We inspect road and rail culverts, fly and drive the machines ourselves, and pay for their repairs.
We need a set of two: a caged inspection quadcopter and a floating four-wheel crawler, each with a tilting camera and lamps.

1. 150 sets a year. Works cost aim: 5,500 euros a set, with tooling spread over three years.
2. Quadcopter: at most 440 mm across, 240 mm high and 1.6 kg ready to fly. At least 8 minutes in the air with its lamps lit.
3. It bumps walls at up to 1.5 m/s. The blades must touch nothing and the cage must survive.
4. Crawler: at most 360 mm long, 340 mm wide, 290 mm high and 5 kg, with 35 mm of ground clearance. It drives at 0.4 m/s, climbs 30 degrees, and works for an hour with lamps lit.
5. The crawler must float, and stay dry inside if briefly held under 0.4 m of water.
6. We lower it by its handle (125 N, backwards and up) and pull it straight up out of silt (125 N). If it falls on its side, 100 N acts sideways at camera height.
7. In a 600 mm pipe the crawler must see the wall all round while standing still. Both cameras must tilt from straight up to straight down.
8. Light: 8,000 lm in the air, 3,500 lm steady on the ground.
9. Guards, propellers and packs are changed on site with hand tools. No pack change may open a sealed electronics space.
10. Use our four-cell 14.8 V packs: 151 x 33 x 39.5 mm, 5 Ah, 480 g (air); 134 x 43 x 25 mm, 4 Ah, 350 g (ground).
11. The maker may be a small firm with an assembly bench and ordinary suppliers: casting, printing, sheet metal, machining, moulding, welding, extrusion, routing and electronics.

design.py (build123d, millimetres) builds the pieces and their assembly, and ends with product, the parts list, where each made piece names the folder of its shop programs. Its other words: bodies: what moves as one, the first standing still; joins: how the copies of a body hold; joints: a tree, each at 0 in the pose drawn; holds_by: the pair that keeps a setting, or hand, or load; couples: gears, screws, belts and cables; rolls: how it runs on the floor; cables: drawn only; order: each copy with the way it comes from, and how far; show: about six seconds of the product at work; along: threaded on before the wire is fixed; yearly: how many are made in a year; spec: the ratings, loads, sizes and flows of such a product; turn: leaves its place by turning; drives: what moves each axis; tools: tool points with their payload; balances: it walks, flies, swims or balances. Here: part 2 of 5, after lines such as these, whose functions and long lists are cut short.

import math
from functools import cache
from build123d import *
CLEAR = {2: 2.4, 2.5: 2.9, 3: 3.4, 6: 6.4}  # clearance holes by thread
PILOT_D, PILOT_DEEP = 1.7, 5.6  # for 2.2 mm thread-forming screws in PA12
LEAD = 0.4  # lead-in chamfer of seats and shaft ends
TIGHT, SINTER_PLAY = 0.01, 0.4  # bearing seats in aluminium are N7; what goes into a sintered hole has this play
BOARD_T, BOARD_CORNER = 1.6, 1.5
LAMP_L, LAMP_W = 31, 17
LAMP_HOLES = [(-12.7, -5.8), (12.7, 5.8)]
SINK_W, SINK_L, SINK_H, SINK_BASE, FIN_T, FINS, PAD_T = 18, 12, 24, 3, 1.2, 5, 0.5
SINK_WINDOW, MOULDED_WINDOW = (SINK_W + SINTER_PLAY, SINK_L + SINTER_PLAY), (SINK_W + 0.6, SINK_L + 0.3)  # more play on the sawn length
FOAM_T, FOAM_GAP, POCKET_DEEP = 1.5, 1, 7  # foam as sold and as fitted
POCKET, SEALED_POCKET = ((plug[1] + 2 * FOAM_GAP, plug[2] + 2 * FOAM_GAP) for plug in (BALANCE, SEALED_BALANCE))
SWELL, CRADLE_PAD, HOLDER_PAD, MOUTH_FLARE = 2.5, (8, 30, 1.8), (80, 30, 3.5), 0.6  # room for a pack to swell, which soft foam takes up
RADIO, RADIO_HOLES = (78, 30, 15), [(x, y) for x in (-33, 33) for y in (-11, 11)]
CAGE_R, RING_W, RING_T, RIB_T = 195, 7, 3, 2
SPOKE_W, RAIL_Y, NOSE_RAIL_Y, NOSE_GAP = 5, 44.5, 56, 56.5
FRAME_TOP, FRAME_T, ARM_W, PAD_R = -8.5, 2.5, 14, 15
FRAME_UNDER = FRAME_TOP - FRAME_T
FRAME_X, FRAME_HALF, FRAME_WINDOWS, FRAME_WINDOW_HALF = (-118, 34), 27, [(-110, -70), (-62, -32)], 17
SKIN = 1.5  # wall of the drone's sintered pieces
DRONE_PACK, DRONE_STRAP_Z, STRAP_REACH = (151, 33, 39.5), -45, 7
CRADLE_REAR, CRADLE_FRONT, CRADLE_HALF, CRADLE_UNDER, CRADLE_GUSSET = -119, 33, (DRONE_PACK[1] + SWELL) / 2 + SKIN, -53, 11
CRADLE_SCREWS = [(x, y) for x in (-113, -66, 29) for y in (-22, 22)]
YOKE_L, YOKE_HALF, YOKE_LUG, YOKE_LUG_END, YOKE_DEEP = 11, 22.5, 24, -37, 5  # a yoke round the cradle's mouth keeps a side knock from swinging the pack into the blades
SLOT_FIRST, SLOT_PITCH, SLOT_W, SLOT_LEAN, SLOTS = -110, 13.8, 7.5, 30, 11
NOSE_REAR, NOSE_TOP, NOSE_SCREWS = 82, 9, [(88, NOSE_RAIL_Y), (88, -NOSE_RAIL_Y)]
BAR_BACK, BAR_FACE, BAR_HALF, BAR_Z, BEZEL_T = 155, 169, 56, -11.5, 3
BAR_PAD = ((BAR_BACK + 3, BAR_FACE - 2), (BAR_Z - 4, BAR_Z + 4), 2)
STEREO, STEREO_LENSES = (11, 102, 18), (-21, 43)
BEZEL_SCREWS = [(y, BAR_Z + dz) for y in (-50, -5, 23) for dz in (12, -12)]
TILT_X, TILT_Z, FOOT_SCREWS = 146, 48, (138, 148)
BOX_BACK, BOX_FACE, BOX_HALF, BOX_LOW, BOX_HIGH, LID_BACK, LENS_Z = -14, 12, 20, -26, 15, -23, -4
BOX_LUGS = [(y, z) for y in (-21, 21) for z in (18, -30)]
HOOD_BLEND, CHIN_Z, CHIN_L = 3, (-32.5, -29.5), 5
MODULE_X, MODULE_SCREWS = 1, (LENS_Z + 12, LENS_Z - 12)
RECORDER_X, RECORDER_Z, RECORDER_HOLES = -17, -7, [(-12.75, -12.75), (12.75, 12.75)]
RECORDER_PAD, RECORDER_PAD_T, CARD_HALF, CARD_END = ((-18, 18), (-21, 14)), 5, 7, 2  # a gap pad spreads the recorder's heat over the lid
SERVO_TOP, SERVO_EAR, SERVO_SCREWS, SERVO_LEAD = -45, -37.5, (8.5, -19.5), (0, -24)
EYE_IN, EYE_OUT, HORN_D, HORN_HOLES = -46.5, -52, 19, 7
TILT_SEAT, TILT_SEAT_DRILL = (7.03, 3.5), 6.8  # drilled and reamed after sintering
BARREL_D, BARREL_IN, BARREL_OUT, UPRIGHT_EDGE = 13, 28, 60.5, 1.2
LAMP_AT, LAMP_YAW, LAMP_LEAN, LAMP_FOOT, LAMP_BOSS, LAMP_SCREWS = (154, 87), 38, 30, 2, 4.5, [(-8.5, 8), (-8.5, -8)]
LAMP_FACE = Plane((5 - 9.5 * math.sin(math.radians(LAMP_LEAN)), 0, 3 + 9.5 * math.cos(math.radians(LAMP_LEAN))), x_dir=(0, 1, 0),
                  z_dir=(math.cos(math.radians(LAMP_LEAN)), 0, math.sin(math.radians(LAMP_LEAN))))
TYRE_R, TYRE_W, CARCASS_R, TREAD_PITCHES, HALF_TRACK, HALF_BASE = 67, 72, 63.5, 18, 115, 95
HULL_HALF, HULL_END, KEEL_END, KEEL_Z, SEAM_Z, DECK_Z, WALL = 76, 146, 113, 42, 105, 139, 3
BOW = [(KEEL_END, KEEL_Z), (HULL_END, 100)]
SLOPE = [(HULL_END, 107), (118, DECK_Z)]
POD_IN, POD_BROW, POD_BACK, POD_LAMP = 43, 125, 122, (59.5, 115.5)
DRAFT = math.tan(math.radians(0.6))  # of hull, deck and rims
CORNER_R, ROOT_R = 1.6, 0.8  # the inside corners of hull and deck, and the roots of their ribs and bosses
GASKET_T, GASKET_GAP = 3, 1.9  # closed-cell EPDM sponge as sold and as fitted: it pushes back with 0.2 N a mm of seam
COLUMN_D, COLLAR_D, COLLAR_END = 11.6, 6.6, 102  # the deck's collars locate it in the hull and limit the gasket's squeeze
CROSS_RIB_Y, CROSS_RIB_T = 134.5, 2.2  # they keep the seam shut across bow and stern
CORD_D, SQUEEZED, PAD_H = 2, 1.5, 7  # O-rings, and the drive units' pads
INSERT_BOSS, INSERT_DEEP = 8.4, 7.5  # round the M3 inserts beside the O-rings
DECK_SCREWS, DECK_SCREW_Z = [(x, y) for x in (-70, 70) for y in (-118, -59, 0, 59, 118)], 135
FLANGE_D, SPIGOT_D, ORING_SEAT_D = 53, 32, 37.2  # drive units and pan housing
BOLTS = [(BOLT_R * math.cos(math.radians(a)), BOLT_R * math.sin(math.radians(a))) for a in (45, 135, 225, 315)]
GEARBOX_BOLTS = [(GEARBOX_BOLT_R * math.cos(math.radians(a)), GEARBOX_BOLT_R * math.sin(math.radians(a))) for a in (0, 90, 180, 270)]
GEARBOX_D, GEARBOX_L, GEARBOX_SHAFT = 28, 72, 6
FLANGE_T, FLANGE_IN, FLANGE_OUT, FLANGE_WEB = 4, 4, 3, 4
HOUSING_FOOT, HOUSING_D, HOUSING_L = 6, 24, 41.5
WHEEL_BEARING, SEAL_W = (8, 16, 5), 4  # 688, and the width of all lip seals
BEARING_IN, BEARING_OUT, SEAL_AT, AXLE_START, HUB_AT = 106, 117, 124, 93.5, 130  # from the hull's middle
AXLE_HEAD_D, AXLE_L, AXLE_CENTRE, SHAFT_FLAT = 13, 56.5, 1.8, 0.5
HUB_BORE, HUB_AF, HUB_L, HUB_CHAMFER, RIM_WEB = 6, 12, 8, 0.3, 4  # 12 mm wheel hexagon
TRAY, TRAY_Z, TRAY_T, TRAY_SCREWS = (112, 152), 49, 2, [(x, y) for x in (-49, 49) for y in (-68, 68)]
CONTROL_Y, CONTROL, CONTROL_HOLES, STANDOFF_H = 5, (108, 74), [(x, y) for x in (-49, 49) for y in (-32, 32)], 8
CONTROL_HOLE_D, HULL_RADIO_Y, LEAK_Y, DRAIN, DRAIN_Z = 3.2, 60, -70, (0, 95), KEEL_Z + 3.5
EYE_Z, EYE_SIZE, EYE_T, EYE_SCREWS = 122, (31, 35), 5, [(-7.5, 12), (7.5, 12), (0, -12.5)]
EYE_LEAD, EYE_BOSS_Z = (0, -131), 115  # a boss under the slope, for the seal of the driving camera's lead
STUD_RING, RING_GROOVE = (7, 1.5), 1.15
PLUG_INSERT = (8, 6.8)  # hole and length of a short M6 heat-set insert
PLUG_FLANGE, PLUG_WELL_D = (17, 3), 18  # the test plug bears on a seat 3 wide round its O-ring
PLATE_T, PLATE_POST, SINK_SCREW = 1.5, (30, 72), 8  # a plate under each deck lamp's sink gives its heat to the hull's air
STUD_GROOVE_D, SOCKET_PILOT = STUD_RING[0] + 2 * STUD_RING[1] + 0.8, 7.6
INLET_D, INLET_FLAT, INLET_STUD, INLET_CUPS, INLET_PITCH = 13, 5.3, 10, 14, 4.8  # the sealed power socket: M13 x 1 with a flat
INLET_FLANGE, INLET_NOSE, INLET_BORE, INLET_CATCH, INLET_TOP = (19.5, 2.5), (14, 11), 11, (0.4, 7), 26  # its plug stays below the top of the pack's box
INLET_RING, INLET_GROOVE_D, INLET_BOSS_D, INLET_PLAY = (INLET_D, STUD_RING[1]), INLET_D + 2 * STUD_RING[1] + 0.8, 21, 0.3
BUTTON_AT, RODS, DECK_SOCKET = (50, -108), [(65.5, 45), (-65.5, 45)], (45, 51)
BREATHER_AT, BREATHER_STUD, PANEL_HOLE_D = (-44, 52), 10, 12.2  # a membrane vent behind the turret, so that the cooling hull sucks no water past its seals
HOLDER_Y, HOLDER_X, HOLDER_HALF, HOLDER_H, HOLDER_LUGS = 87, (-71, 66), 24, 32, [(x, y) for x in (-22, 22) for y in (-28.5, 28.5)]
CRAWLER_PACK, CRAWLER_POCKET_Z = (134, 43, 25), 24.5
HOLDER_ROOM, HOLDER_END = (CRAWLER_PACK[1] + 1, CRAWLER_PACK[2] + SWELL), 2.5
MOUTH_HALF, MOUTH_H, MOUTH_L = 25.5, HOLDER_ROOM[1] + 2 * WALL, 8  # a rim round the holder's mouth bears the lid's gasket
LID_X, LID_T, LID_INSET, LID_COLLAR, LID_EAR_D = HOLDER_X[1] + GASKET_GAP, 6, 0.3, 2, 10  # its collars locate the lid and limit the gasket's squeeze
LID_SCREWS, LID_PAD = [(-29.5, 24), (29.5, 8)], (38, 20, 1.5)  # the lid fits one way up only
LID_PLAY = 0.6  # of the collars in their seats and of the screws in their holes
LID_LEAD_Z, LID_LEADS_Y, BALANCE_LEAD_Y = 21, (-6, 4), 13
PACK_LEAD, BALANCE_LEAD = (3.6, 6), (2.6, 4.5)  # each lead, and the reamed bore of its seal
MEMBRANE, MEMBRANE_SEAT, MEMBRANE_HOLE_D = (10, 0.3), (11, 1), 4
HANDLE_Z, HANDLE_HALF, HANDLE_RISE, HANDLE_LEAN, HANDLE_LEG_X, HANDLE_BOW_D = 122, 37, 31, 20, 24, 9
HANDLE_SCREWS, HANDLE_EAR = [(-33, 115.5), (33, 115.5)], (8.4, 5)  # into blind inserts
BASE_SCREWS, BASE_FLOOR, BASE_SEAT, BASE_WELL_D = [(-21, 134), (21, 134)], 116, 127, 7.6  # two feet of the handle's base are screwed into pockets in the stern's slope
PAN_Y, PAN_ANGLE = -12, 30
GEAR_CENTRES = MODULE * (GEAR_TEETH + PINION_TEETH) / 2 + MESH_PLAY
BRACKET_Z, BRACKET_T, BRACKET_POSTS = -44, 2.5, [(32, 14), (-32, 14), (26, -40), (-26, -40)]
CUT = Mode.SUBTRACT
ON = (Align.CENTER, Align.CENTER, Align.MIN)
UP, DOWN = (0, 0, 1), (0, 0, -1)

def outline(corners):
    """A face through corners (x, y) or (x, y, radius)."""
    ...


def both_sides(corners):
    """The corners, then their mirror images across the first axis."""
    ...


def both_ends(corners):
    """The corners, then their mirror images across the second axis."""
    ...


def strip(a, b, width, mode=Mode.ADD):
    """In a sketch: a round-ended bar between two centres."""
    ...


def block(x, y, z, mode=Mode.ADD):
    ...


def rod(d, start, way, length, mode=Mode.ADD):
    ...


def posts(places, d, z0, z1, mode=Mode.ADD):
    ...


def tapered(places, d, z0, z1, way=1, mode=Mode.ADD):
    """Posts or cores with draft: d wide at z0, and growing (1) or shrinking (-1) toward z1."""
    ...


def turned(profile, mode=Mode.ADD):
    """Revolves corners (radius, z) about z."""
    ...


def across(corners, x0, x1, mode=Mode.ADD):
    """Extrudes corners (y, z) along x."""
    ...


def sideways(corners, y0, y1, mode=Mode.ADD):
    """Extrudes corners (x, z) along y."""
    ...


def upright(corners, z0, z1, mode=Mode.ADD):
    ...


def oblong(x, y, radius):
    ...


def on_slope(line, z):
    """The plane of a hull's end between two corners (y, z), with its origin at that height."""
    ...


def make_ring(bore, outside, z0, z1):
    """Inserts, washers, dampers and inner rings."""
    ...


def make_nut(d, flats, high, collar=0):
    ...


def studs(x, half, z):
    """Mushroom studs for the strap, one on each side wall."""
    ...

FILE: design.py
@cache
def make_cradle():
    mid, low, inside = (FRAME_UNDER + CRADLE_UNDER) / 2, CRADLE_UNDER, CRADLE_HALF - SKIN
    with BuildSketch() as slots:
        with Locations([(SLOT_FIRST + k * SLOT_PITCH, mid) for k in range(SLOTS)]):
            SlotCenterToCenter(33, SLOT_W, rotation=90 + SLOT_LEAN)
        add(outline(oblong((CRADLE_REAR + 12, CRADLE_FRONT - 4), (low + 2, FRAME_UNDER - 2), 3)), mode=Mode.INTERSECT)
    with BuildPart() as cradle:
        across([(-CRADLE_HALF, FRAME_UNDER), (-CRADLE_HALF, low, 2), (CRADLE_HALF, low, 2), (CRADLE_HALF, FRAME_UNDER)], CRADLE_REAR, CRADLE_FRONT)
        extrude([Plane.XZ * slot for slot in slots.faces() if slot.area > 25], CRADLE_HALF, both=True, mode=CUT)
        with BuildSketch(Plane.XY.offset(low)):
            with Locations([(SLOT_FIRST + (k + 1) * SLOT_PITCH - 2, 0) for k in range(SLOTS - 2)]):
                SlotCenterToCenter(24, 6.5, rotation=90 - SLOT_LEAN)
        extrude(amount=SKIN, mode=CUT)
        posts(CRADLE_SCREWS, 8, FRAME_UNDER - 7, FRAME_UNDER)
        tip = CRADLE_REAR - CRADLE_GUSSET  # a hood on two gussets closes the mouth to a frame
        sideways([(tip, FRAME_TOP), (tip, FRAME_UNDER), (CRADLE_REAR, FRAME_UNDER, CRADLE_GUSSET - 1), (CRADLE_REAR, mid), (CRADLE_REAR + 8, mid), (CRADLE_REAR + 8, FRAME_TOP)],
                 -CRADLE_HALF, CRADLE_HALF)
        block((FRAME_X[0] - SINTER_PLAY, CRADLE_FRONT), (-CRADLE_HALF, CRADLE_HALF), (FRAME_UNDER, FRAME_TOP), CUT)
        across(both_ends([(YOKE_LUG, FRAME_UNDER), (YOKE_LUG, YOKE_LUG_END, 2), (YOKE_HALF, YOKE_LUG_END - 2, 2), (YOKE_HALF, low - SKIN)]), CRADLE_REAR, CRADLE_REAR + YOKE_L)
        across(both_ends([(YOKE_HALF, low), (YOKE_HALF, low - YOKE_DEEP, 3), (POCKET[0] / 2 + SKIN, low - POCKET[1] - SKIN)]), CRADLE_REAR + POCKET_DEEP, CRADLE_REAR + YOKE_L)
        block((CRADLE_REAR, CRADLE_REAR + POCKET_DEEP + 2), (-POCKET[0] / 2 - SKIN, POCKET[0] / 2 + SKIN), (low - POCKET[1] - SKIN, low))
        block((CRADLE_REAR, CRADLE_REAR + POCKET_DEEP), (-POCKET[0] / 2, POCKET[0] / 2), (low - POCKET[1], low), CUT)  # parks the balance plug
        upright(both_sides([(tip, inside + MOUTH_FLARE), (CRADLE_REAR, inside + MOUTH_FLARE), (CRADLE_REAR + 3, inside), (CRADLE_FRONT - SKIN, inside)]), low + SKIN, FRAME_UNDER, CUT)
        studs(CRADLE_REAR - 0.5 + STRAP_REACH, YOKE_HALF, DRONE_STRAP_Z)
        posts(CRADLE_SCREWS, 4, FRAME_UNDER - 7, FRAME_UNDER, CUT)
    return cradle.part


# ---- Drone: nose and camera ----
@cache
def make_nose():
    deck = RING_T / 2
    with BuildPart() as nose:
        sideways([(BAR_BACK, BAR_Z - 11), (BAR_FACE, BAR_Z - 11), (BAR_FACE, 2), (BAR_FACE - 3, 4), (BAR_BACK, 4)], -BAR_HALF, BAR_HALF)
        sideways(oblong(*BAR_PAD[:2], 1.5), BAR_HALF, BAR_HALF + BAR_PAD[2])
        for y, z in BEZEL_SCREWS:
            rod(5, (BAR_BACK + 4, y, z), (1, 0, 0), BAR_FACE - BAR_BACK - 4)
        block((NOSE_REAR, NOSE_REAR + 2.5), (-NOSE_RAIL_Y, NOSE_RAIL_Y), (deck, NOSE_TOP))
        for y in (NOSE_RAIL_Y, -NOSE_RAIL_Y):
            sideways([(NOSE_REAR, deck), (BAR_BACK + 8, deck), (BAR_BACK + 8, 4.5), (BAR_BACK + 2, NOSE_TOP), (NOSE_REAR, NOSE_TOP)], y - 4.5, y + 4.5)
            block((94, 131), (y - 3, y + 3), (deck, NOSE_TOP - SKIN), CUT)
            posts([(x, y) for x in FOOT_SCREWS], CLEAR[3], deck, NOSE_TOP, CUT)
        posts(NOSE_SCREWS, 4, deck, NOSE_TOP - 1.2, CUT)
        block((BAR_FACE - STEREO[0] - FOAM_GAP, BAR_FACE), (-STEREO[1] / 2 - 0.3, STEREO[1] / 2 + 0.3), (BAR_Z - STEREO[2] / 2 - 0.3, BAR_Z + STEREO[2] / 2 + 0.3), CUT)
        rod(7, (BAR_BACK, 30, -7), (1, 0, 0), 3, CUT)  # the stereo camera's lead
        for y, z in BEZEL_SCREWS:
            rod(PILOT_D, (BAR_FACE, y, z), (-1, 0, 0), PILOT_DEEP, CUT)
    return nose.part


@cache
def make_bezel():
    front = BAR_FACE + BEZEL_T
    with BuildPart() as bezel:
        sideways([(BAR_FACE, BAR_Z - 11), (front, BAR_Z - 11, 1), (front, -1.5), (BAR_FACE + 1, 2), (BAR_FACE, 2)], -BAR_HALF, BAR_HALF)
        for y, z in BEZEL_SCREWS:
            rod(5, (BAR_FACE, y, z), (1, 0, 0), SKIN)
            rod(4.6, (BAR_FACE + SKIN, y, z), (1, 0, 0), BEZEL_T, CUT)
            rod(CLEAR[2], (BAR_FACE, y, z), (1, 0, 0), SKIN, CUT)
        with Locations([Plane((BAR_FACE + 1, y, BAR_Z), z_dir=(1, 0, 0)) for y in STEREO_LENSES]):
            Cone(4.2, 9.5, BEZEL_T - 1, align=ON, mode=CUT)
            Cylinder(4.2, 2, mode=CUT)
    return bezel.part


@cache
def make_stereo_camera():
    with BuildPart() as camera:
        Box(*STEREO, align=(Align.MAX, Align.CENTER, Align.CENTER))
        with Locations([Plane((0, y, 0), z_dir=(1, 0, 0)) for y in STEREO_LENSES]):
            Cylinder(3.9, 1.6, align=ON)
            Cylinder(2, 2.2, align=ON)
            add(make_ring(5, 6.4, 1.2, 1.6), mode=CUT)
    return camera.part


@cache
def make_servo_upright():
    middle = sum(FOOT_SCREWS) / 2
    with BuildPart() as leg:
        for z, x, y, long, wide in ((NOSE_TOP, middle, -NOSE_RAIL_Y, 20, 9), (17, middle, -NOSE_RAIL_Y + 0.3, 18, 9), (28, TILT_X - 1, -52.5, 10, 7), (41, TILT_X, (EYE_IN + EYE_OUT) / 2, 11, 5)):
            with BuildSketch(Plane.XY.offset(z)), Locations((x, y)):
                RectangleRounded(long, wide, 2)
        loft(ruled=True)
        rod(HORN_D + 2, (TILT_X, EYE_OUT, TILT_Z), (0, 1, 0), EYE_IN - EYE_OUT)
        rod(HORN_D + 1, (TILT_X, EYE_OUT, TILT_Z), (0, -1, 0), 5, CUT)
        with Locations(Plane((TILT_X, EYE_OUT, TILT_Z), x_dir=(1, 0, 0), z_dir=(0, -1, 0))):
            Hole(4.4, 8)
            with PolarLocations(HORN_HOLES, 4):
                Hole(PILOT_D / 2, EYE_IN - EYE_OUT)
        posts([(x, -NOSE_RAIL_Y) for x in FOOT_SCREWS], 4, NOSE_TOP, NOSE_TOP + 6.5, CUT)
    return leg.part


@cache
def make_pivot_bracket():
    middle, inner = sum(FOOT_SCREWS) / 2, NOSE_RAIL_Y - 4.5
    with BuildPart() as barrel:
        rod(BARREL_D, (TILT_X, BARREL_IN, TILT_Z), (0, 1, 0), BARREL_OUT - BARREL_IN)
        fillet(barrel.edges().filter_by(GeomType.CIRCLE), UPRIGHT_EDGE)
    with BuildPart() as bracket:
        with BuildSketch(Plane.YZ.offset(TILT_X)):
            with BuildLine():
                sweep_in = RadiusArc((BARREL_IN + 1, TILT_Z - 6), (inner + 0.5, NOSE_TOP + 2), 34)
                Polyline(sweep_in @ 1, (BARREL_OUT - 1, NOSE_TOP + 2), (BARREL_OUT - 1, TILT_Z), (BARREL_IN + 1, TILT_Z), sweep_in @ 0)
            make_face()
            with Locations((49.5, 37)):
                Ellipse(7.5, 4, rotation=-42, mode=CUT)
        extrude(amount=2, both=True)
        fillet(bracket.edges().filter_by(GeomType.LINE, reverse=True), UPRIGHT_EDGE)
        sideways([(middle - 10, NOSE_TOP), (middle + 10, NOSE_TOP), (middle + 9, 17, 5), (TILT_X + 4, 27, 10), (TILT_X + 4, TILT_Z), (TILT_X - 4, TILT_Z), (TILT_X - 4, 27, 10), (middle - 9, 17, 5)], NOSE_RAIL_Y, BARREL_OUT)
        upright(oblong((middle - 9, middle + 9), (inner, BARREL_OUT - 1), 2), NOSE_TOP, 17)
        add(barrel.part)
        rod(TILT_SEAT[0], (TILT_X, BARREL_IN, TILT_Z), (0, 1, 0), TILT_SEAT[1], CUT)  # bearing 683
        rod(TILT_SEAT_DRILL, (TILT_X, BARREL_IN, TILT_Z), (0, 1, 0), TILT_SEAT[1] + 0.5, CUT)
        with Locations(Plane((TILT_X, BARREL_IN + TILT_SEAT[1] + 0.5, TILT_Z), z_dir=(0, 1, 0))):
            Cone(TILT_SEAT_DRILL / 2, 0, 0.3 * TILT_SEAT_DRILL, align=ON, mode=CUT)
        rod(5.6, (TILT_X, BARREL_IN, TILT_Z), (0, 1, 0), 12, CUT)
        posts([(x, NOSE_RAIL_Y) for x in FOOT_SCREWS], 4, NOSE_TOP, NOSE_TOP + 6.5, CUT)
    return bracket.part


def lid_edge(inset=0):
    return oblong((inset - BOX_HALF - 1, BOX_HALF + 1 - inset), (BOX_LOW - 5 + inset, BOX_HIGH + 4 - inset), 4 - inset)


@cache
def make_camera_box():
    """About the tilt axis, which is y."""
    with BuildPart() as box:
        across(oblong((-BOX_HALF, BOX_HALF), (BOX_LOW, BOX_HIGH), 4), BOX_BACK, BOX_FACE)
        fillet(box.edges().group_by(Axis.X)[-1], 2.5)
        across(lid_edge(), BOX_BACK, BOX_BACK + 2)
        for y, z in BOX_LUGS:
            rod(6, (BOX_BACK, y, z), (1, 0, 0), 6.5)
        block((BOX_BACK + 1, 7), (-14, 14), (BOX_HIGH - 1, BOX_HIGH + 3))
        block((BOX_BACK + 1, 8), (-15, 15), (BOX_HIGH + 3, BOX_HIGH + 4.5))
        with Locations(Plane((BOX_FACE - 1, 0, LENS_Z), z_dir=(1, 0, 0))):
            Cone(13, 11.5, 10, align=ON)
        fillet(box.edges().filter_by_position(Axis.X, BOX_FACE - 0.01, BOX_FACE + 0.01).filter_by(GeomType.CIRCLE).sort_by(SortBy.LENGTH)[-1], HOOD_BLEND)
        across(oblong((-BOX_HALF - 1, BOX_HALF + 1), CHIN_Z, 1.2), BOX_BACK, BOX_BACK + CHIN_L)
        block((BOX_FACE + 3, BOX_FACE + 10), (-14, 14), (LENS_Z - 14, LENS_Z - 5), CUT)
        rod(BARREL_D, (0, BOX_HALF - 1, 0), (0, 1, 0), BARREL_IN - BOX_HALF)
        block((-7.5, 7.5), (SERVO_EAR, 1 - BOX_HALF), (SERVO_SCREWS[1] - 3, SERVO_SCREWS[0] + 3))
        across(oblong((SKIN - BOX_HALF, BOX_HALF - SKIN), (BOX_LOW + SKIN, BOX_HIGH - SKIN), 2.5), BOX_BACK, BOX_FACE - SKIN, CUT)
        block((-6.2, 6.2), (SERVO_EAR, 0), (-17.2, 6.2), CUT)
        block((-8, 8), (SERVO_EAR, -BOX_HALF - 2), (-17.2, 6.2), CUT)
        rod(17.4, (BOX_FACE - 2, 0, LENS_Z), (1, 0, 0), 12, CUT)
        rod(3 + SINTER_PLAY, (0, BOX_HALF - SKIN, 0), (0, 1, 0), 10, CUT)  # the tilt pin is bonded in line with the servo's output
        posts([SERVO_LEAD], 3, 6, SERVO_SCREWS[0] + 3, CUT)
        for z in MODULE_SCREWS:
            rod(4.6, (MODULE_X, 0, z), (1, 0, 0), BOX_FACE - 1 - MODULE_X)
            rod(PILOT_D, (MODULE_X, 0, z), (1, 0, 0), PILOT_DEEP, CUT)
        for z in SERVO_SCREWS:
            rod(PILOT_D, (0, SERVO_EAR, z), (0, 1, 0), PILOT_DEEP, CUT)
        for y, z in BOX_LUGS:
            rod(PILOT_D, (BOX_BACK, y, z), (1, 0, 0), 5, CUT)
    return box.part

@cache
def make_camera_lid():
    with BuildPart() as lid:
        across(lid_edge(), LID_BACK, BOX_BACK)
        fillet(lid.edges().group_by(Axis.X)[0], 2)
        across(lid_edge(2.5), LID_BACK + SKIN, BOX_BACK, CUT)
        for y, z in BOX_LUGS:
            rod(6.6, (LID_BACK + 1, y, z), (1, 0, 0), BOX_BACK - LID_BACK - 1)
            rod(4.6, (LID_BACK, y, z), (1, 0, 0), BOX_BACK - LID_BACK - 2, CUT)
            rod(CLEAR[2], (LID_BACK, y, z), (1, 0, 0), BOX_BACK - LID_BACK, CUT)
        for y, z in RECORDER_HOLES:
            rod(4.6, (LID_BACK + 1, y, RECORDER_Z + z), (1, 0, 0), RECORDER_X - LID_BACK - 1)
            rod(PILOT_D, (RECORDER_X, y, RECORDER_Z + z), (-1, 0, 0), 6, CUT)
        block((LID_BACK, BOX_BACK), (-9, 9), (BOX_HIGH - 3, BOX_HIGH + 4), CUT)  # the flat cable, which leans back as the camera looks down
        block((RECORDER_X - 2.4, RECORDER_X), (BOX_HALF - 2, BOX_HALF + 1), (RECORDER_Z - CARD_HALF, RECORDER_Z + CARD_HALF), CUT)  # microSD card
    return lid.part


@cache
def make_recorder_pad():
    """As sold; it is cut out for the lid's two bosses and the microSD socket."""
    with BuildPart() as pad:
        upright(oblong(*RECORDER_PAD, 2), 0, RECORDER_PAD_T)
        posts(RECORDER_HOLES, 5, 0, RECORDER_PAD_T, CUT)
        block((CARD_END, BOX_HALF), (-CARD_HALF, CARD_HALF), (0, RECORDER_PAD_T), CUT)
    return pad.part


@cache
def make_camera_module():
    """Along z from its board's face; M12 x 0.5 lens."""
    with BuildPart() as camera:
        block((-14.5, 14.5), (-9.5, 9.5), (-BOARD_T, 0))
        block((-9.3, 9.3), (-9.5, 9.5), (0, 9))
        turned([(0, 9), (7, 9), (7, 14), (8.5, 14), (8.5, 20.6), (7.6, 20.6), (7.6, 20), (7, 20), (4, 22.5, 6), (0, 22.5)])
        posts([(z - LENS_Z, 0) for z in MODULE_SCREWS], CLEAR[2], -BOARD_T, 0, CUT)
    return camera.part


def servo_case(thick, body, high, ear, screws):
    """Its output stands along z at the origin; x runs along the case."""
    with BuildPart() as case:
        upright(oblong(body, (-thick / 2, thick / 2), 1), -high, 0)
        block((screws[1] - 2, screws[0] + 2), (-thick / 2, thick / 2), (-ear, 1.5 - ear))
        posts([(x, 0) for x in screws], CLEAR[2], -ear, 1.5 - ear, CUT)
        posts([(0, 0)], 5.06, -5, 0, CUT)
    return case.part


@cache
def make_micro_servo():
    with BuildPart() as servo:
        add(servo_case(12, (-17, 6), 27.5, SERVO_EAR - SERVO_TOP, SERVO_SCREWS))
        with Locations([(-5.5, y, -15) for y in (-6, 6)]), Locations([(0, 0, 1.2 * k) for k in range(-5, 6)]):
            Box(21, 1.2, 0.6, mode=CUT)
        with Locations((-5.5, 0, 0)), GridLocations(19.4, 8.4, 2, 2):
            Cone(1.4, 1, 0.8, align=ON)  # the heads of its case screws
    return servo.part


@cache
def make_micro_servo_output():
    with BuildPart() as output:
        turned([(0, -4.9), (2.5, -4.9), (2.5, 4), (1.25, 4), (1.25, -3), (0, -3)])
    return output.part


@cache
def make_horn():
    """Along z from the servo's top."""
    seat = SERVO_TOP - EYE_OUT
    with BuildPart() as horn:
        turned([(2.5, 0.5), (4.2, 0.5), (4.2, seat), (HORN_D / 2, seat), (HORN_D / 2, seat + 2), (1.45, seat + 2), (1.45, 4), (2.5, 4)])
        with PolarLocations(HORN_HOLES, 4):
            Hole(CLEAR[2] / 2)
    return horn.part


@cache
def make_lamp_bracket():
    """x looks outward; turned over about x, it is the lower one."""
    deck, half = RING_T / 2, LAMP_L / 2 + 1
    low, high = (LAMP_FACE.from_local_coords((0, s * 9.5, 0)) for s in (-1, 1))
    with BuildPart() as bracket:
        sideways([(-5.5, deck), (low.X - 1, deck), (low.X, low.Z), (high.X, high.Z), (high.X - 1.5, high.Z - 1)], -half, half)
        upright(oblong((-12.5, 0), (-12.5, 12.5), 3), deck, deck + LAMP_FOOT)
        posts(LAMP_SCREWS[1:], 5.4, deck, deck + LAMP_BOSS)
        block((-7, low.X), (-SINK_WINDOW[0] / 2, SINK_WINDOW[0] / 2), (deck + LAMP_BOSS, high.Z - 2.2), CUT)
        posts(LAMP_SCREWS[:1], CLEAR[2], deck, deck + LAMP_FOOT, CUT)
        posts(LAMP_SCREWS[1:], PILOT_D, deck, deck + LAMP_BOSS, CUT)
        for x, y in LAMP_HOLES:
            rod(5, LAMP_FACE.from_local_coords((x, y, 0)), -LAMP_FACE.z_dir, 5.6 if y > 0 else 1)
            rod(PILOT_D, LAMP_FACE.from_local_coords((x, y, 0)), -LAMP_FACE.z_dir, PILOT_DEEP, CUT)
    return bracket.part


# ---- Crawler: hull and deck ----
def plan_of(half, inset, radius):
    return oblong((inset - half[0], half[0] - inset), (inset - half[1], half[1] - inset), radius - inset)


def wheel_place(side, y):
    """z runs outward along the axle from the hull's middle."""
    return Pos(0, y, TYRE_R) * Rot(0, 0, 90 - 90 * side) * Rot(0, 90, 0)


WHEELS = [wheel_place(side, y) for y in (-HALF_BASE, HALF_BASE) for side in (1, -1)]
RIM_Z, FLANGE_AT = SEAM_Z - GASKET_GAP, HULL_HALF + PAD_H
DRAIN_TOP = DRAIN_Z + WALL + PLUG_INSERT[1]
HANDLE = on_slope(SLOPE, HANDLE_Z)


def inside_of(corners, x0, x1):
    """Extrudes, along x, what lies a wall's thickness within an outline (y, z)."""
    with BuildSketch(Plane.YZ.offset(x0), mode=Mode.PRIVATE) as section:
        add(outline(corners))
        offset(amount=-WALL, kind=Kind.INTERSECTION)
    return extrude(section.sketch, x1 - x0, dir=(1, 0, 0), mode=Mode.PRIVATE)


def corners_of(room, mouth):
    """The edges of a moulding's room that become its inside corners; the room is open at the height of its mouth."""
    sides, corners = {}, []
    for face in room.faces():
        for edge in face.edges():
            sides.setdefault(edge, []).append(face)
    for edge, faces in sides.items():
        middle = edge @ 0.5
        turn = faces[0].normal_at(middle) - faces[-1].normal_at(middle)
        if turn.length > 0.3 and abs(middle.Z - mouth) > 0.1 and not any(solid.is_inside(middle + turn.normalized() * 0.05) for solid in room.solids()):
            corners.append(edge)
    return ShapeList(corners)


def spigot_bore():
    """The room for a drive unit's spigot, along z from its pad."""
    with BuildPart() as bore:
        tapered([(0, 0)], SPIGOT_D + 0.5, 0, PAD_H + WALL + 2, -1)
    return bore.part


@cache
def make_hull():
    side, middle, over, bore = HULL_HALF - WALL - 0.2, (KEEL_Z + SEAM_Z) / 2, SEAM_Z + 10, spigot_bore()
    ends = [(*BOW[0], 16), (HULL_END - DRAFT * (RIM_Z - BOW[1][1]), BOW[1][1])]
    with BuildPart() as room:
        add(inside_of(both_ends([*ends, (HULL_END + DRAFT * (over - RIM_Z), over)]), -HULL_HALF, HULL_HALF))
        sideways(both_ends([(side - DRAFT * (RIM_Z - KEEL_Z), KEEL_Z), (side, RIM_Z)]), -HULL_END, HULL_END, Mode.INTERSECT)
        rounded = room.part.fillet(CORNER_R, corners_of(room.part, RIM_Z))
        tapered(DECK_SCREWS, COLUMN_D, RIM_Z, KEEL_Z, mode=CUT)
        tapered(TRAY_SCREWS, 8, TRAY_Z, KEEL_Z, mode=CUT)
        tapered([DRAIN], 14.5, DRAIN_TOP, KEEL_Z, mode=CUT)
        tapered([DRAIN], PLUG_WELL_D + 2 * WALL, DRAIN_Z + WALL, KEEL_Z, mode=CUT)
        for y in (CROSS_RIB_Y, -CROSS_RIB_Y):
            top, root = CROSS_RIB_T / 2, CROSS_RIB_T / 2 + DRAFT * (RIM_Z - middle)
            across([(y - top, RIM_Z), (y - root, middle), (y + root, middle), (y + top, RIM_Z)], -HULL_HALF, HULL_HALF, CUT)
        fillet(corners_of(room.part, RIM_Z), ROOT_R)
        add(rounded, mode=Mode.INTERSECT)
    with BuildPart() as pad:
        tapered([(0, 0)], 41, PAD_H, 0)
        tapered(BOLTS, INSERT_BOSS, PAD_H, 0)
    with BuildPart() as hull:
        across(both_ends([*ends, (HULL_END, RIM_Z)]), -HULL_HALF, HULL_HALF)
        add(room.part, mode=CUT)
        posts(DECK_SCREWS, COLLAR_D + 0.4, COLLAR_END, RIM_Z, CUT)
        with Locations([wheel * Pos(0, 0, HULL_HALF) for wheel in WHEELS]):
            add(pad.part)
        with Locations([wheel * Pos(0, 0, FLANGE_AT) * Rot(180, 0, 0) for wheel in WHEELS]):
            add(bore, mode=CUT)
            Cylinder(ORING_SEAT_D / 2, SQUEEZED, align=ON, mode=CUT)
            with Locations(BOLTS):
                Cylinder(2, INSERT_DEEP, align=ON, mode=CUT)
        posts(DECK_SCREWS, 4, COLLAR_END - INSERT_DEEP, COLLAR_END, CUT)
        tapered(DECK_SCREWS, 6.6, KEEL_Z, COLLAR_END - INSERT_DEEP - WALL, -1, CUT)  # cores the columns from below
        posts(TRAY_SCREWS, 4, TRAY_Z - 5, TRAY_Z, CUT)
        tapered([DRAIN], PLUG_WELL_D, DRAIN_Z, KEEL_Z, mode=CUT)  # the test plug is sunk into the keel
        posts([DRAIN], STUD_GROOVE_D, DRAIN_Z, DRAIN_Z + RING_GROOVE, CUT)
        posts([DRAIN], CLEAR[6], DRAIN_Z, DRAIN_TOP, CUT)
        posts([DRAIN], PLUG_INSERT[0], DRAIN_Z + WALL, DRAIN_TOP, CUT)  # its insert is set from within, away from the O-ring's face
    return hull.part


@cache
def make_gasket():
    with BuildPart() as gasket:
        with BuildSketch():
            Rectangle(2 * HULL_HALF, 2 * HULL_END)
            Rectangle(2 * (HULL_HALF - WALL - 0.2), 2 * (HULL_END - WALL - 0.2), mode=CUT)
            with Locations(DECK_SCREWS):
                Circle(COLUMN_D / 2)
                Circle(COLLAR_D / 2 + 0.1, mode=CUT)
        extrude(amount=GASKET_T)
    return gasket.part


DECK_LAMPS = [Plane((side * POD_LAMP[0], end * HULL_END, POD_LAMP[1]), x_dir=(-side, 0, 0), z_dir=(0, end, 0)) for end in (-1, 1) for side in (1, -1)]
EYE = Plane(Rot(0, 0, 180) * on_slope(SLOPE, EYE_Z).location)
HOLDER_SCREWS = [(x, HOLDER_Y + y) for x, y in HOLDER_LUGS]
LAMP_WIRE_X, LAMP_WIRE_Z, LAMP_WIRE_D = 34, 114, 4
LEAD_BOSS_Y, LEAD_BOSS, LEAD_SEAL_L = 131.5, 8, 5
PAN_COLLAR, PAN_PAD, ROD_BOSS = 11, (124, 4), 4.5
PLATE_TOP, PLATE_SCREW = POD_LAMP[1] - SINK_L / 2, (POD_LAMP[0], HULL_END - PAD_T - SINK_SCREW)
PLATE_POSTS, PLATE_SCREWS = ([(side * x, end * y) for end in (-1, 1) for side in (1, -1)] for x, y in (PLATE_POST, PLATE_SCREW))
LAMP_WIRES = [Plane((x, end * LEAD_BOSS_Y, LAMP_WIRE_Z), x_dir=(1, 0, 0), z_dir=(0, end, 0)) for x in (-LAMP_WIRE_X, LAMP_WIRE_X) for end in (1, -1)]


def deck_form(inset):
    """The deck's outside, or with its wall as inset the room within."""
    foot, lean, wide = SEAM_Z - 3 * inset, DRAFT * (DECK_Z - SEAM_Z), HULL_HALF + 1
    pods, middle = [(HULL_END, foot), (HULL_END, POD_BROW, 2), (POD_BACK, DECK_Z, 6)], [(HULL_END, foot), *SLOPE]
    drafted = lambda z: (HULL_END - DRAFT * (z - SEAM_Z), z)
    with BuildPart() as form:
        if inset:
            add(inside_of(both_ends([drafted(foot), drafted(POD_BROW), (POD_BACK, DECK_Z)]), -wide, wide))
        else:
            across(both_ends(pods), -wide, wide)
        sideways(both_ends([(POD_IN + inset - lean, 2 * SEAM_Z - DECK_Z), (POD_IN + inset + lean, DECK_Z)]), -HULL_END, HULL_END, CUT)
        if inset:
            add(inside_of(both_ends([drafted(foot), drafted(SLOPE[0][1]), SLOPE[1]]), -wide, wide))
        else:
            across(both_ends(middle), -wide, wide)
        sideways(both_ends([(HULL_HALF - inset, SEAM_Z), (HULL_HALF - inset - lean, DECK_Z)]), -HULL_END, HULL_END, Mode.INTERSECT)
        if not inset:
            fillet(form.edges().filter_by_position(Axis.Z, POD_BROW - 12, DECK_Z).filter_by(lambda edge: abs(edge.center().X) > HULL_HALF - 1), 1.8)
    return form.part


def deck_rib(at, size, z):
    """Takes a rib with draft out of the deck's room, from a height up to the roof."""
    with BuildSketch(Plane.XY.offset(DECK_Z), mode=Mode.PRIVATE) as root, Locations(at):
        RectangleRounded(*(s + 2 * DRAFT * (DECK_Z - z) for s in size), 0.8)
    extrude(root.sketch, DECK_Z - z, dir=DOWN, taper=math.degrees(math.atan(DRAFT)), mode=CUT)


def inlet_stud(at, play, z0, z1, mode=Mode.ADD):
    """The power socket's flatted stud, or with play its hole."""
    with BuildSketch(Plane((*at, z0)), mode=Mode.PRIVATE) as section:
        Circle((INLET_D + play) / 2)
        with Locations((0, INLET_FLAT + play / 2)):
            Rectangle(INLET_D, INLET_D, align=(Align.CENTER, Align.MIN), mode=CUT)
    extrude(section.sketch, z1 - z0, dir=UP, mode=mode)


LAMP_PILOTS, EYE_PILOTS = [lamp * Pos(*at) for lamp in DECK_LAMPS for at in LAMP_HOLES], [EYE * Pos(*at) for at in EYE_SCREWS]


@cache
def deck_moulding():
    """The deck before the eye pod's pilots are drilled."""
    roof, post_end = DECK_Z - WALL, DECK_Z + BRACKET_Z + BRACKET_T
    pan, pan_bolts, bracket = [(0, PAN_Y)], [(x, PAN_Y + y) for x, y in BOLTS], [(x, PAN_Y + y) for x, y in BRACKET_POSTS]
    outside, inside = deck_form(0), deck_form(WALL)
    with BuildPart() as room:
        add(inside)
        tapered(DECK_SCREWS, COLUMN_D, SEAM_Z, DECK_Z, mode=CUT)
        fillet(corners_of(room.part, SEAM_Z), CORNER_R)
        tapered(pan, PAN_PAD[0], DECK_Z - PAN_PAD[1], DECK_Z, mode=CUT)  # bears a knock on the turret
        tapered(pan, FLANGE_D + 6, DECK_Z - FLANGE_T - 3.5, DECK_Z, mode=CUT)
        tapered(pan, SPIGOT_D + 5, DECK_Z - PAN_COLLAR, DECK_Z, mode=CUT)
        tapered(HOLDER_SCREWS + HANDLE_SCREWS, INSERT_BOSS, DECK_Z - 9, DECK_Z, mode=CUT)
        tapered(PLATE_POSTS, 4.4, PLATE_TOP, DECK_Z, mode=CUT)
        for end in (1, -1):
            deck_rib((0, end * CROSS_RIB_Y), (2 * POD_IN + 4, CROSS_RIB_T), SEAM_Z + 0.5)
        fillet(corners_of(room.part, SEAM_Z), ROOT_R)
        tapered(pan_bolts, INSERT_BOSS, DECK_Z - FLANGE_T - INSERT_DEEP - WALL, DECK_Z, mode=CUT)
        tapered(RODS, 15, DECK_Z - ROD_BOSS, DECK_Z, mode=CUT)
        tapered([DECK_SOCKET], INLET_BOSS_D, DECK_Z - ROD_BOSS, DECK_Z, mode=CUT)
        for place in LAMP_PILOTS + EYE_PILOTS:
            tip = (place * Pos(0, 0, -PILOT_DEEP)).position
            deck_rib((tip.X, tip.Y + math.copysign(1, tip.Y)), (3.8, 5.4), tip.Z - 2.6)
        tapered([EYE_LEAD], LEAD_BOSS, EYE_BOSS_Z, DECK_Z, mode=CUT)
        tapered(BASE_SCREWS, COLUMN_D, BASE_FLOOR - WALL, DECK_Z, mode=CUT)
        tapered(BASE_SCREWS, INSERT_BOSS, BASE_FLOOR - 9, DECK_Z, mode=CUT)
        for end in (1, -1):
            for side in (1, -1):
                deck_rib((side * LAMP_WIRE_X, end * (LEAD_BOSS_Y + 5)), (LEAD_BOSS, 10), LAMP_WIRE_Z - LEAD_BOSS / 2)
    with BuildPart() as deck:
        add(outside)
        add(room.part, mode=CUT)
        tapered(bracket, 7.6, post_end, roof + 1)
        tapered(DECK_SCREWS, 7.9, DECK_Z, DECK_SCREW_Z, -1, CUT)
        posts(DECK_SCREWS, COLLAR_D, COLLAR_END, SEAM_Z)
        tapered(DECK_SCREWS, CLEAR[3], COLLAR_END, DECK_SCREW_Z, mode=CUT)
        tapered(pan, FLANGE_D + 0.6, DECK_Z - FLANGE_T, DECK_Z, mode=CUT)
        posts(pan, ORING_SEAT_D, DECK_Z - FLANGE_T - SQUEEZED, DECK_Z, CUT)
        tapered(pan, SPIGOT_D + 0.3, DECK_Z - PAN_COLLAR, DECK_Z, mode=CUT)
        posts(pan_bolts, 4, DECK_Z - FLANGE_T - INSERT_DEEP, DECK_Z, CUT)
        posts(bracket, 4, post_end, post_end + 6, CUT)
        tapered(bracket, 4, post_end + 6, roof, -1, CUT)
        posts(HOLDER_SCREWS + HANDLE_SCREWS, 4, DECK_Z - 6.5, DECK_Z, CUT)
        tapered(BASE_SCREWS, BASE_WELL_D, BASE_FLOOR, DECK_Z, mode=CUT)
        posts(BASE_SCREWS, 4, BASE_FLOOR - 6.5, BASE_FLOOR, CUT)
        posts([EYE_LEAD], LAMP_WIRE_D, EYE_BOSS_Z, DECK_Z, CUT)
        posts(PLATE_POSTS, PILOT_D, PLATE_TOP, PLATE_TOP + PILOT_DEEP, CUT)
        posts(RODS, CLEAR[6], DECK_Z - ROD_BOSS, DECK_Z, CUT)
        posts(RODS, STUD_GROOVE_D, DECK_Z - RING_GROOVE, DECK_Z, CUT)
        posts([BUTTON_AT, BREATHER_AT], PANEL_HOLE_D, roof, DECK_Z, CUT)
        inlet_stud(DECK_SOCKET, INLET_PLAY, DECK_Z - ROD_BOSS, DECK_Z, CUT)
        posts([DECK_SOCKET], INLET_GROOVE_D, DECK_Z - RING_GROOVE, DECK_Z, CUT)
        with Locations(LAMP_PILOTS):
            Cylinder(PILOT_D / 2, 2 * PILOT_DEEP, mode=CUT)
        with Locations(DECK_LAMPS):
            Box(*MOULDED_WINDOW, 2 * WALL + 2, mode=CUT)
        with Locations(LAMP_WIRES), Locations((0, 0, -1)):
            Cylinder(LAMP_WIRE_D / 2, HULL_END - LEAD_BOSS_Y, align=ON, mode=CUT)  # lamp leads
    return deck.part


@cache
def make_deck():
    with BuildPart() as deck:
        add(deck_moulding())
        with Locations(EYE_PILOTS):
            Hole(PILOT_D / 2, PILOT_DEEP)
    return deck.part


@cache
def make_heat_plate():
    """Over one quarter of the hull; turned over, it serves the next."""
    (x, y), half = PLATE_SCREW, SINK_W / 2
    with BuildPart() as plate:
        upright([(2, 62, 3), (62, 62, 3), (62, 127, 2), (x + half, 127, 2), (x + half, y + 4.5, 2), (x - half, y + 4.5, 2), (x - half, 131, 2), (41, 131, 2), (41, 118, 3), (2, 118, 3)], 0, PLATE_T)
        posts([PLATE_SCREW], CLEAR[3], 0, PLATE_T, CUT)
        posts([PLATE_POST], CLEAR[2.5], 0, PLATE_T, CUT)
    return plate.part


@cache
def make_tray():
    with BuildPart() as tray:
        with BuildSketch():
            RectangleRounded(*TRAY, 6)
            with Locations(TRAY_SCREWS):
                Circle(CLEAR[3] / 2, mode=CUT)
            with Locations([(x, CONTROL_Y + y) for x, y in CONTROL_HOLES]):
                Circle(2.1, mode=CUT)
            with Locations([(x, HULL_RADIO_Y + y) for x, y in RADIO_HOLES]):
                Circle(CLEAR[2] / 2, mode=CUT)
            with Locations((0, PAN_Y - GEAR_CENTRES)):
                RectangleRounded(64, 34, 8, mode=CUT)
            with Locations((0, CONTROL_Y + 3)):
                RectangleRounded(76, 50, 8, mode=CUT)
        extrude(amount=TRAY_T)
    return tray.part


@cache
def make_eye_pod():
    """It only holds and guards the potted camera: the deck is sealed at the lead."""
    wide = EYE_SIZE[0] / 2
    with BuildPart() as pod:
        upright(plan_of((wide, EYE_SIZE[1] / 2), 0, 9), 0, EYE_T)
        fillet(pod.edges().group_by(Axis.Z)[-1], 1.5)
        turned([(0, EYE_T - 1), (8.2, EYE_T - 1), (7, EYE_T + 4.5, 2), (0, EYE_T + 4.5)])
        across([(0, EYE_T - 1), (0, EYE_T + 3.5), (14, EYE_T + 1, 1), (14, EYE_T - 1)], -2, 2)
        for side in (1, -1):
            across([(-6, EYE_T - 2), (-4, EYE_T + 6, 3), (9, EYE_T + 4, 3), (9, EYE_T - 2)], *sorted((side * (wide - 4.2), side * (wide - 0.6))))  # guards the lens
        posts([(0, 0)], 12 + SINTER_PLAY, 0, 6.5, CUT)
        posts([(0, 0)], 7 + SINTER_PLAY, 0, 12, CUT)
        posts(EYE_SCREWS, 4.8, EYE_T - 0.5, 12, CUT)
        posts(EYE_SCREWS, CLEAR[2], 0, EYE_T, CUT)
    return pod.part


@cache
def make_eye_camera():
    with BuildPart() as camera:
        turned([(0, 0), (6, 0), (6, 6.5), (3.5, 6.5), (3.5, 9), (1.8, 10.3, 3), (0, 10.3)])
    return camera.part


@cache
def make_handle():
    """Its base is screwed to the stern's slope, and its two ears to the top of the deck."""
    loop = Plane(HANDLE * Location(Plane((0, 0, 5), x_dir=(1, 0, 0), z_dir=(0, -math.cos(math.radians(HANDLE_LEAN)), math.sin(math.radians(HANDLE_LEAN))))))
    (wide, thick), low, high = HANDLE_EAR, HANDLE.from_local_coords((0, 0, 0)), HANDLE.from_local_coords((0, 0, 5))
    with BuildPart() as handle:
        with BuildSketch(HANDLE):
            SlotOverall(2 * HANDLE_HALF + 11, 17)
        extrude(amount=9)
        fillet(handle.faces().sort_by(Axis(HANDLE.origin, HANDLE.z_dir))[-1].edges(), 3.5)
        with BuildSketch(HANDLE):
            for side in (1, -1):
                strip((side * (HANDLE_LEG_X - 4), 3), (side * HANDLE_LEG_X, 14), 10)
        extrude(amount=5)
        with BuildLine(loop) as bow:
            EllipticalCenterArc((0, 0), HANDLE_HALF - 1, HANDLE_RISE, start_angle=0, arc_size=180)
        with BuildSketch(Plane(bow.line @ 0, z_dir=bow.line % 0)):
            Circle(HANDLE_BOW_D / 2)
        sweep(path=bow.line)
        for x, y in HANDLE_SCREWS:
            front, top = y - wide / 2, DECK_Z + thick
            across([(front, DECK_Z), SLOPE[1], (low.Y, low.Z), (high.Y, high.Z), (SLOPE[1][0] + 2.5, top, 3), (front, top, 1)], x - wide / 2, x + wide / 2)
        posts(HANDLE_SCREWS, CLEAR[3], DECK_Z, DECK_Z + thick, CUT)
        posts(BASE_SCREWS, BASE_WELL_D - SINTER_PLAY, BASE_FLOOR, BASE_SEAT)
        posts(BASE_SCREWS, CLEAR[3], BASE_FLOOR, BASE_SEAT, CUT)
        posts(BASE_SCREWS, BASE_WELL_D, BASE_SEAT, DECK_Z, CUT)
    return handle.part


def lid_ears(x, length):
    """The two ears of the holder's mouth, or of its lid."""
    with BuildSketch(Plane.YZ.offset(x), mode=Mode.PRIVATE) as ears:
        for y, z in LID_SCREWS:
            strip((0, z), (y, z), LID_EAR_D)
    extrude(ears.sketch, length, dir=(1, 0, 0))


def lid_outline():
    return oblong((-MOUTH_HALF, MOUTH_HALF), (LID_INSET, MOUTH_H - LID_INSET), 3)


@cache
def make_holder():
    """A box that its lid shuts against water. The pack goes in from +x."""
    (shut, mouth), inside, high = HOLDER_X, HOLDER_ROOM[0] / 2, HOLDER_ROOM[1]
    neck, (tall, wide) = mouth - MOUTH_L, SEALED_POCKET
    with BuildPart() as holder:
        across([(-HOLDER_HALF, 0), (HOLDER_HALF, 0), (HOLDER_HALF, HOLDER_H, 3), (-HOLDER_HALF, HOLDER_H, 3)], shut, mouth)
        across(both_ends([(MOUTH_HALF, 0), (MOUTH_HALF, MOUTH_H, 3)]), neck, mouth)
        lid_ears(neck, MOUTH_L)
        for x, y in HOLDER_LUGS[::2]:
            with BuildSketch():
                strip((x, y), (x, -y), 9)
            extrude(amount=3)
        block((neck - POCKET_DEEP - 2, neck), (HOLDER_HALF - 3, MOUTH_HALF + wide + SKIN), (2 * CRAWLER_POCKET_Z - HOLDER_H, HOLDER_H))
        with Locations((neck - POCKET_DEEP / 2, MOUTH_HALF + wide / 2, CRAWLER_POCKET_Z)):
            Box(POCKET_DEEP, wide, tall, mode=CUT)  # parks the balance plug
        upright(both_sides([(shut + HOLDER_END, inside), (mouth - 3, inside), (mouth, inside + MOUTH_FLARE)]), WALL, WALL + high, CUT)
        rod(MEMBRANE_SEAT[0], (shut, 0, HOLDER_H / 2), (1, 0, 0), MEMBRANE_SEAT[1], CUT)  # a membrane lets the box breathe
        rod(MEMBRANE_HOLE_D, (shut, 0, HOLDER_H / 2), (1, 0, 0), HOLDER_END, CUT)
        for at in LID_SCREWS:
            rod(COLLAR_D + LID_PLAY, (mouth, *at), (-1, 0, 0), LID_COLLAR, CUT)
            rod(4, (mouth, *at), (-1, 0, 0), MOUTH_L, CUT)
        posts(HOLDER_LUGS, CLEAR[3], 0, 3, CUT)
    return holder.part


LID_BORES = [*((y, PACK_LEAD[1]) for y in LID_LEADS_Y), (BALANCE_LEAD_Y, BALANCE_LEAD[1])]


@cache
def make_battery_lid():
    """It stays on its pack, whose leads pass it in seals, and draws the pack out."""
    with BuildPart() as lid:
        across(lid_outline(), LID_X, LID_X + LID_T)
        lid_ears(LID_X, LID_T)
        for y, d in LID_BORES:
            rod(d, (LID_X, y, LID_LEAD_Z), (1, 0, 0), LID_T, CUT)
        for at in LID_SCREWS:
            rod(COLLAR_D, (LID_X, *at), (-1, 0, 0), GASKET_GAP + LID_COLLAR)
        ends = lid.edges().group_by(Axis.X)
        chamfer(ends[0] + ends[-1], LEAD)
        for at in LID_SCREWS:
            rod(3 + LID_PLAY, (LID_X + LID_T, *at), (-1, 0, 0), LID_T + GASKET_GAP + LID_COLLAR, CUT)
    return lid.part


@cache
def make_lid_gasket():
    with BuildPart() as gasket:
        with BuildSketch():
            add(outline(lid_outline()))
            with Locations((0, MOUTH_H / 2)):
                Rectangle(HOLDER_ROOM[0] + 2 * MOUTH_FLARE, HOLDER_ROOM[1], mode=CUT)
        extrude(amount=GASKET_T)
    return gasket.part


@cache
def make_lid_pad():
    with BuildPart() as pad:
        with Locations((0, WALL + CRAWLER_PACK[2] / 2)):
            Box(*LID_PAD, align=ON)
        for y, d in LID_BORES:
            posts([(y, LID_LEAD_Z)], d, 0, LID_PAD[2], CUT)
    return pad.part


@cache
def make_power_socket():
    """Its pins are potted, so the hull stays shut without the plug."""
    (flange, seat), (nose, top), (catch, ledge) = INLET_FLANGE, INLET_NOSE, INLET_CATCH
    with BuildPart() as socket:
        turned([(0, 0), (flange / 2, 0), (flange / 2, seat), (nose / 2, seat), (nose / 2, ledge), (nose / 2 + catch, ledge), (nose / 2, top),
                (INLET_BORE / 2 + LEAD, top), (INLET_BORE / 2, top - 1), (INLET_BORE / 2, seat), (0, seat)])
        inlet_stud((0, 0), 0, -INLET_STUD, 0)
        posts([(-INLET_PITCH / 2, 0), (INLET_PITCH / 2, 0)], 3, -INLET_CUPS, -INLET_STUD)
    return socket.part


@cache
def make_power_plug():
    """Its nose seals in the socket and its grommet round the two leads; four fingers latch it, and a pull on its sleeve frees them."""
    seat, (nose, top), (catch, ledge) = INLET_FLANGE[1], INLET_NOSE, INLET_CATCH
    clear, tip = nose / 2 + catch + 0.1, ledge - 2
    with BuildPart() as plug:
        turned([(nose / 2, ledge), (clear, ledge), (clear, top + 5), (clear + 0.7, top + 5), (clear + 0.7, tip), (clear, tip)])
        with PolarLocations(0, 2, angular_range=180):
            Box(2 * nose, 6, INLET_TOP, align=ON, mode=CUT)
        turned([(0, seat), (INLET_BORE / 2 - 0.05, seat, LEAD), (INLET_BORE / 2 - 0.05, top + 5), (8.7, top + 5), (8.7, seat + 1), (9.5, seat + 1), (9.5, top + 7, 1),
                (7, top + 8), (7, INLET_TOP, 1), (0, INLET_TOP)])
    return plug.part


@cache
def make_membrane():
    with BuildPart() as membrane:
        Cylinder(MEMBRANE[0] / 2, MEMBRANE[1], align=ON)
    return membrane.part


@cache
def make_rod_antenna():
    with BuildPart() as antenna:
        turned([(0, -8), (3, -8), (3, 0), (7.5, 0), (7.5, 1), (4, 2), (4, 9), (2.8, 12), (2.2, 94, 2), (0, 94)])
    return antenna.part


@cache
def make_button():
    with BuildPart() as button:
        turned([(0, -17), (5, -17), (5, -11), (6, -11), (6, 0), (7, 0), (7, 1), (5.5, 1.6), (5.5, 3.5, 1), (0, 3.5)])
    return button.part

@cache
def make_test_plug():
    r, high = PLUG_FLANGE[0] / 2, PLUG_FLANGE[1]
    with BuildPart() as plug:
        turned([(0, -10), (2.3, -10), (3, -9.3), (3, 0), (r, 0), (r, high, 1), (0, high)])
        with BuildSketch(Plane.XY.offset(high)):
            RegularPolygon(2, 6, major_radius=False)
        extrude(amount=-2.5, mode=CUT)
    return plug.part


@cache
def make_breather():
    with BuildPart() as breather:
        add(make_nut(10, 16, 3))
        turned([(0, -BREATHER_STUD), (5, -BREATHER_STUD), (6, 1 - BREATHER_STUD), (6, 3), (7.5, 3), (7.5, 5.5, 1.5), (0, 5.5)])
        posts([(0, 0)], 7, -BREATHER_STUD, 3, CUT)
        with Locations((0, 0, 3.5)), PolarLocations(7, 6):
            Box(3, 3, 1, mode=CUT)
    return breather.part


@cache
def make_leak_probe():
    with BuildPart() as probe:
        Box(10, 16, 3, align=ON)
    return probe.part


# ---- Crawler: drive units, along z and outward; the hull hides them ----
@cache
def make_gear_motor(d, length, boss, shaft, holes, thread):
    with BuildPart() as motor:
        r = d / 2
        turned([(0, -length), (r - 1.5, -length), (r - 1.5, -0.86 * length), (r - 0.3, -0.86 * length), (r - 0.3, -0.45 * length), (r, -0.45 * length), (r, 0),
                (boss / 2, 0), (boss / 2, 1.5), (shaft / 2 + 0.03, 1.5), (shaft / 2 + 0.03, -10), (0, -10)])
        posts(holes, thread, -5.5, 0, CUT)
    return motor.part


@cache
def make_motor_shaft(d, length):
    with BuildPart() as shaft:
        turned([(0, -9.9), (d / 2, -9.9), (d / 2, length - LEAD), (d / 2 - LEAD, length), (0, length)])
        block((d / 2 - SHAFT_FLAT, d), (-d, d), (4, length), CUT)
    return shaft.part


GEARBOX_FACE = FLANGE_T + FLANGE_OUT - FLANGE_WEB
GEARBOX_SEAT_D, GEARBOX_PILOT_D, SUNK_D = GEARBOX_D + 0.2, 12.1, 6.8


@cache
def make_motor_flange():
    """z = 0 lies on the hull."""
    r, spigot, top = FLANGE_D / 2, SPIGOT_D / 2 - 0.025, FLANGE_T + FLANGE_OUT
    with BuildPart() as flange:
        turned([(GEARBOX_SEAT_D / 2 + LEAD, -FLANGE_IN), (spigot - LEAD, -FLANGE_IN), (spigot, LEAD - FLANGE_IN), (spigot, 0), (r - LEAD, 0), (r, LEAD),
                (r, FLANGE_T - LEAD), (r - LEAD, FLANGE_T), (spigot, FLANGE_T), (spigot, top - LEAD), (spigot - LEAD, top), (GEARBOX_PILOT_D / 2, top),
                (GEARBOX_PILOT_D / 2, GEARBOX_FACE), (GEARBOX_SEAT_D / 2, GEARBOX_FACE), (GEARBOX_SEAT_D / 2, LEAD - FLANGE_IN)])
        with Locations([(x, y, top) for x, y in GEARBOX_BOLTS]):
            CounterSinkHole(CLEAR[3] / 2, SUNK_D / 2, FLANGE_WEB, 90)
        posts(BOLTS, CLEAR[3], 0, FLANGE_T, CUT)
    return flange.part


HOUSING_AT = FLANGE_AT + FLANGE_T
HOUSING_WAIST = 13.8


@cache
def make_bearing_housing():
    r, seat = FLANGE_D / 2, (WHEEL_BEARING[1] - TIGHT) / 2
    first, second = BEARING_IN - HOUSING_AT, BEARING_OUT - HOUSING_AT
    with BuildPart() as housing:
        turned([(ORING_SEAT_D / 2, 0), (r - LEAD, 0), (r, LEAD), (r, HOUSING_FOOT - LEAD), (r - LEAD, HOUSING_FOOT), (HOUSING_D / 2, HOUSING_FOOT, 1),
                (HOUSING_D / 2, HOUSING_L - LEAD), (HOUSING_D / 2 - LEAD, HOUSING_L), (seat + LEAD, HOUSING_L), (seat, HOUSING_L - LEAD), (seat, second),
                (HOUSING_WAIST / 2, second), (HOUSING_WAIST / 2, first + WHEEL_BEARING[2]), (seat, first + WHEEL_BEARING[2]), (seat, first), (seat + 0.5, first - 0.5),
                (seat + 0.5, FLANGE_OUT + 0.3), (SPIGOT_D / 2, FLANGE_OUT + 0.3), (SPIGOT_D / 2, SQUEEZED), (ORING_SEAT_D / 2, SQUEEZED)])
        posts(BOLTS, CLEAR[3], 0, HOUSING_FOOT, CUT)
    return housing.part


AXLE_SHOULDER, AXLE_GROOVE, AXLE_STEP = BEARING_IN - AXLE_START, BEARING_OUT + WHEEL_BEARING[2] - AXLE_START, HUB_AT - AXLE_START
AXLE_THREAD, AXLE_PIN, AXLE_SOCKET, CROSS_PIN = AXLE_STEP + HUB_L - 0.5, AXLE_STEP + HUB_L / 2, 9, 2
SOCKET_D, SOCKET_DRILL, CHIP_ROOM = GEARBOX_SHAFT + 0.02, GEARBOX_SHAFT - 2 * SHAFT_FLAT, 11  # the pilot runs on past the socket, for three times the broach's chips
CLIP_GROOVE, THREAD_RELIEF = (7.6, 0.9), (3.8, 1.6)  # DIN 471 for 8 mm; DIN 76 for M5


def flatted(d, *flats):
    """The face of a round hole with a flat at each x."""
    with BuildSketch(mode=Mode.PRIVATE) as section:
        Circle(d / 2)
        with Locations([(x + math.copysign(d / 2, x), 0) for x in flats]):
            Rectangle(d, d, mode=CUT)
    return section.face()


def axle_socket():
    return flatted(SOCKET_D, SOCKET_D / 2 - SHAFT_FLAT)


@cache
def make_axle():
    """Its bearings alone locate it: its D socket slides on the motor's flatted shaft."""
    head, r, seat, drill = AXLE_HEAD_D / 2, WHEEL_BEARING[0] / 2, HUB_BORE / 2 - 0.01, SOCKET_DRILL / 2
    mouth, floor = GEARBOX_SHAFT / 2 + LEAD, AXLE_SOCKET + CHIP_ROOM
    with BuildPart() as axle:
        turned([(0, floor + drill * math.tan(math.radians(20))), (drill, floor), (drill, mouth - drill),
                (mouth, 0), (head - LEAD, 0), (head, LEAD), (head, AXLE_SHOULDER - 1), (5, AXLE_SHOULDER - 1), (5, AXLE_SHOULDER),
                (r, AXLE_SHOULDER), (r, AXLE_GROOVE), (CLIP_GROOVE[0] / 2, AXLE_GROOVE), (CLIP_GROOVE[0] / 2, AXLE_GROOVE + CLIP_GROOVE[1]), (r, AXLE_GROOVE + CLIP_GROOVE[1]),
                (r, AXLE_STEP - 1), (r - 0.35, AXLE_STEP), (seat, AXLE_STEP), (seat, AXLE_THREAD - LEAD), (seat - LEAD, AXLE_THREAD), (THREAD_RELIEF[0] / 2, AXLE_THREAD),
                (THREAD_RELIEF[0] / 2, AXLE_THREAD + THREAD_RELIEF[1]), (2.5, AXLE_THREAD + THREAD_RELIEF[1]), (2.5, AXLE_L - 0.6), (1.9, AXLE_L), (AXLE_CENTRE / 2, AXLE_L), (0, AXLE_L - AXLE_CENTRE / 2)])
        extrude(axle_socket(), AXLE_SOCKET, dir=UP, mode=CUT)
        rod(CROSS_PIN, (-4, 0, AXLE_PIN), (1, 0, 0), 8, CUT)
    return axle.part
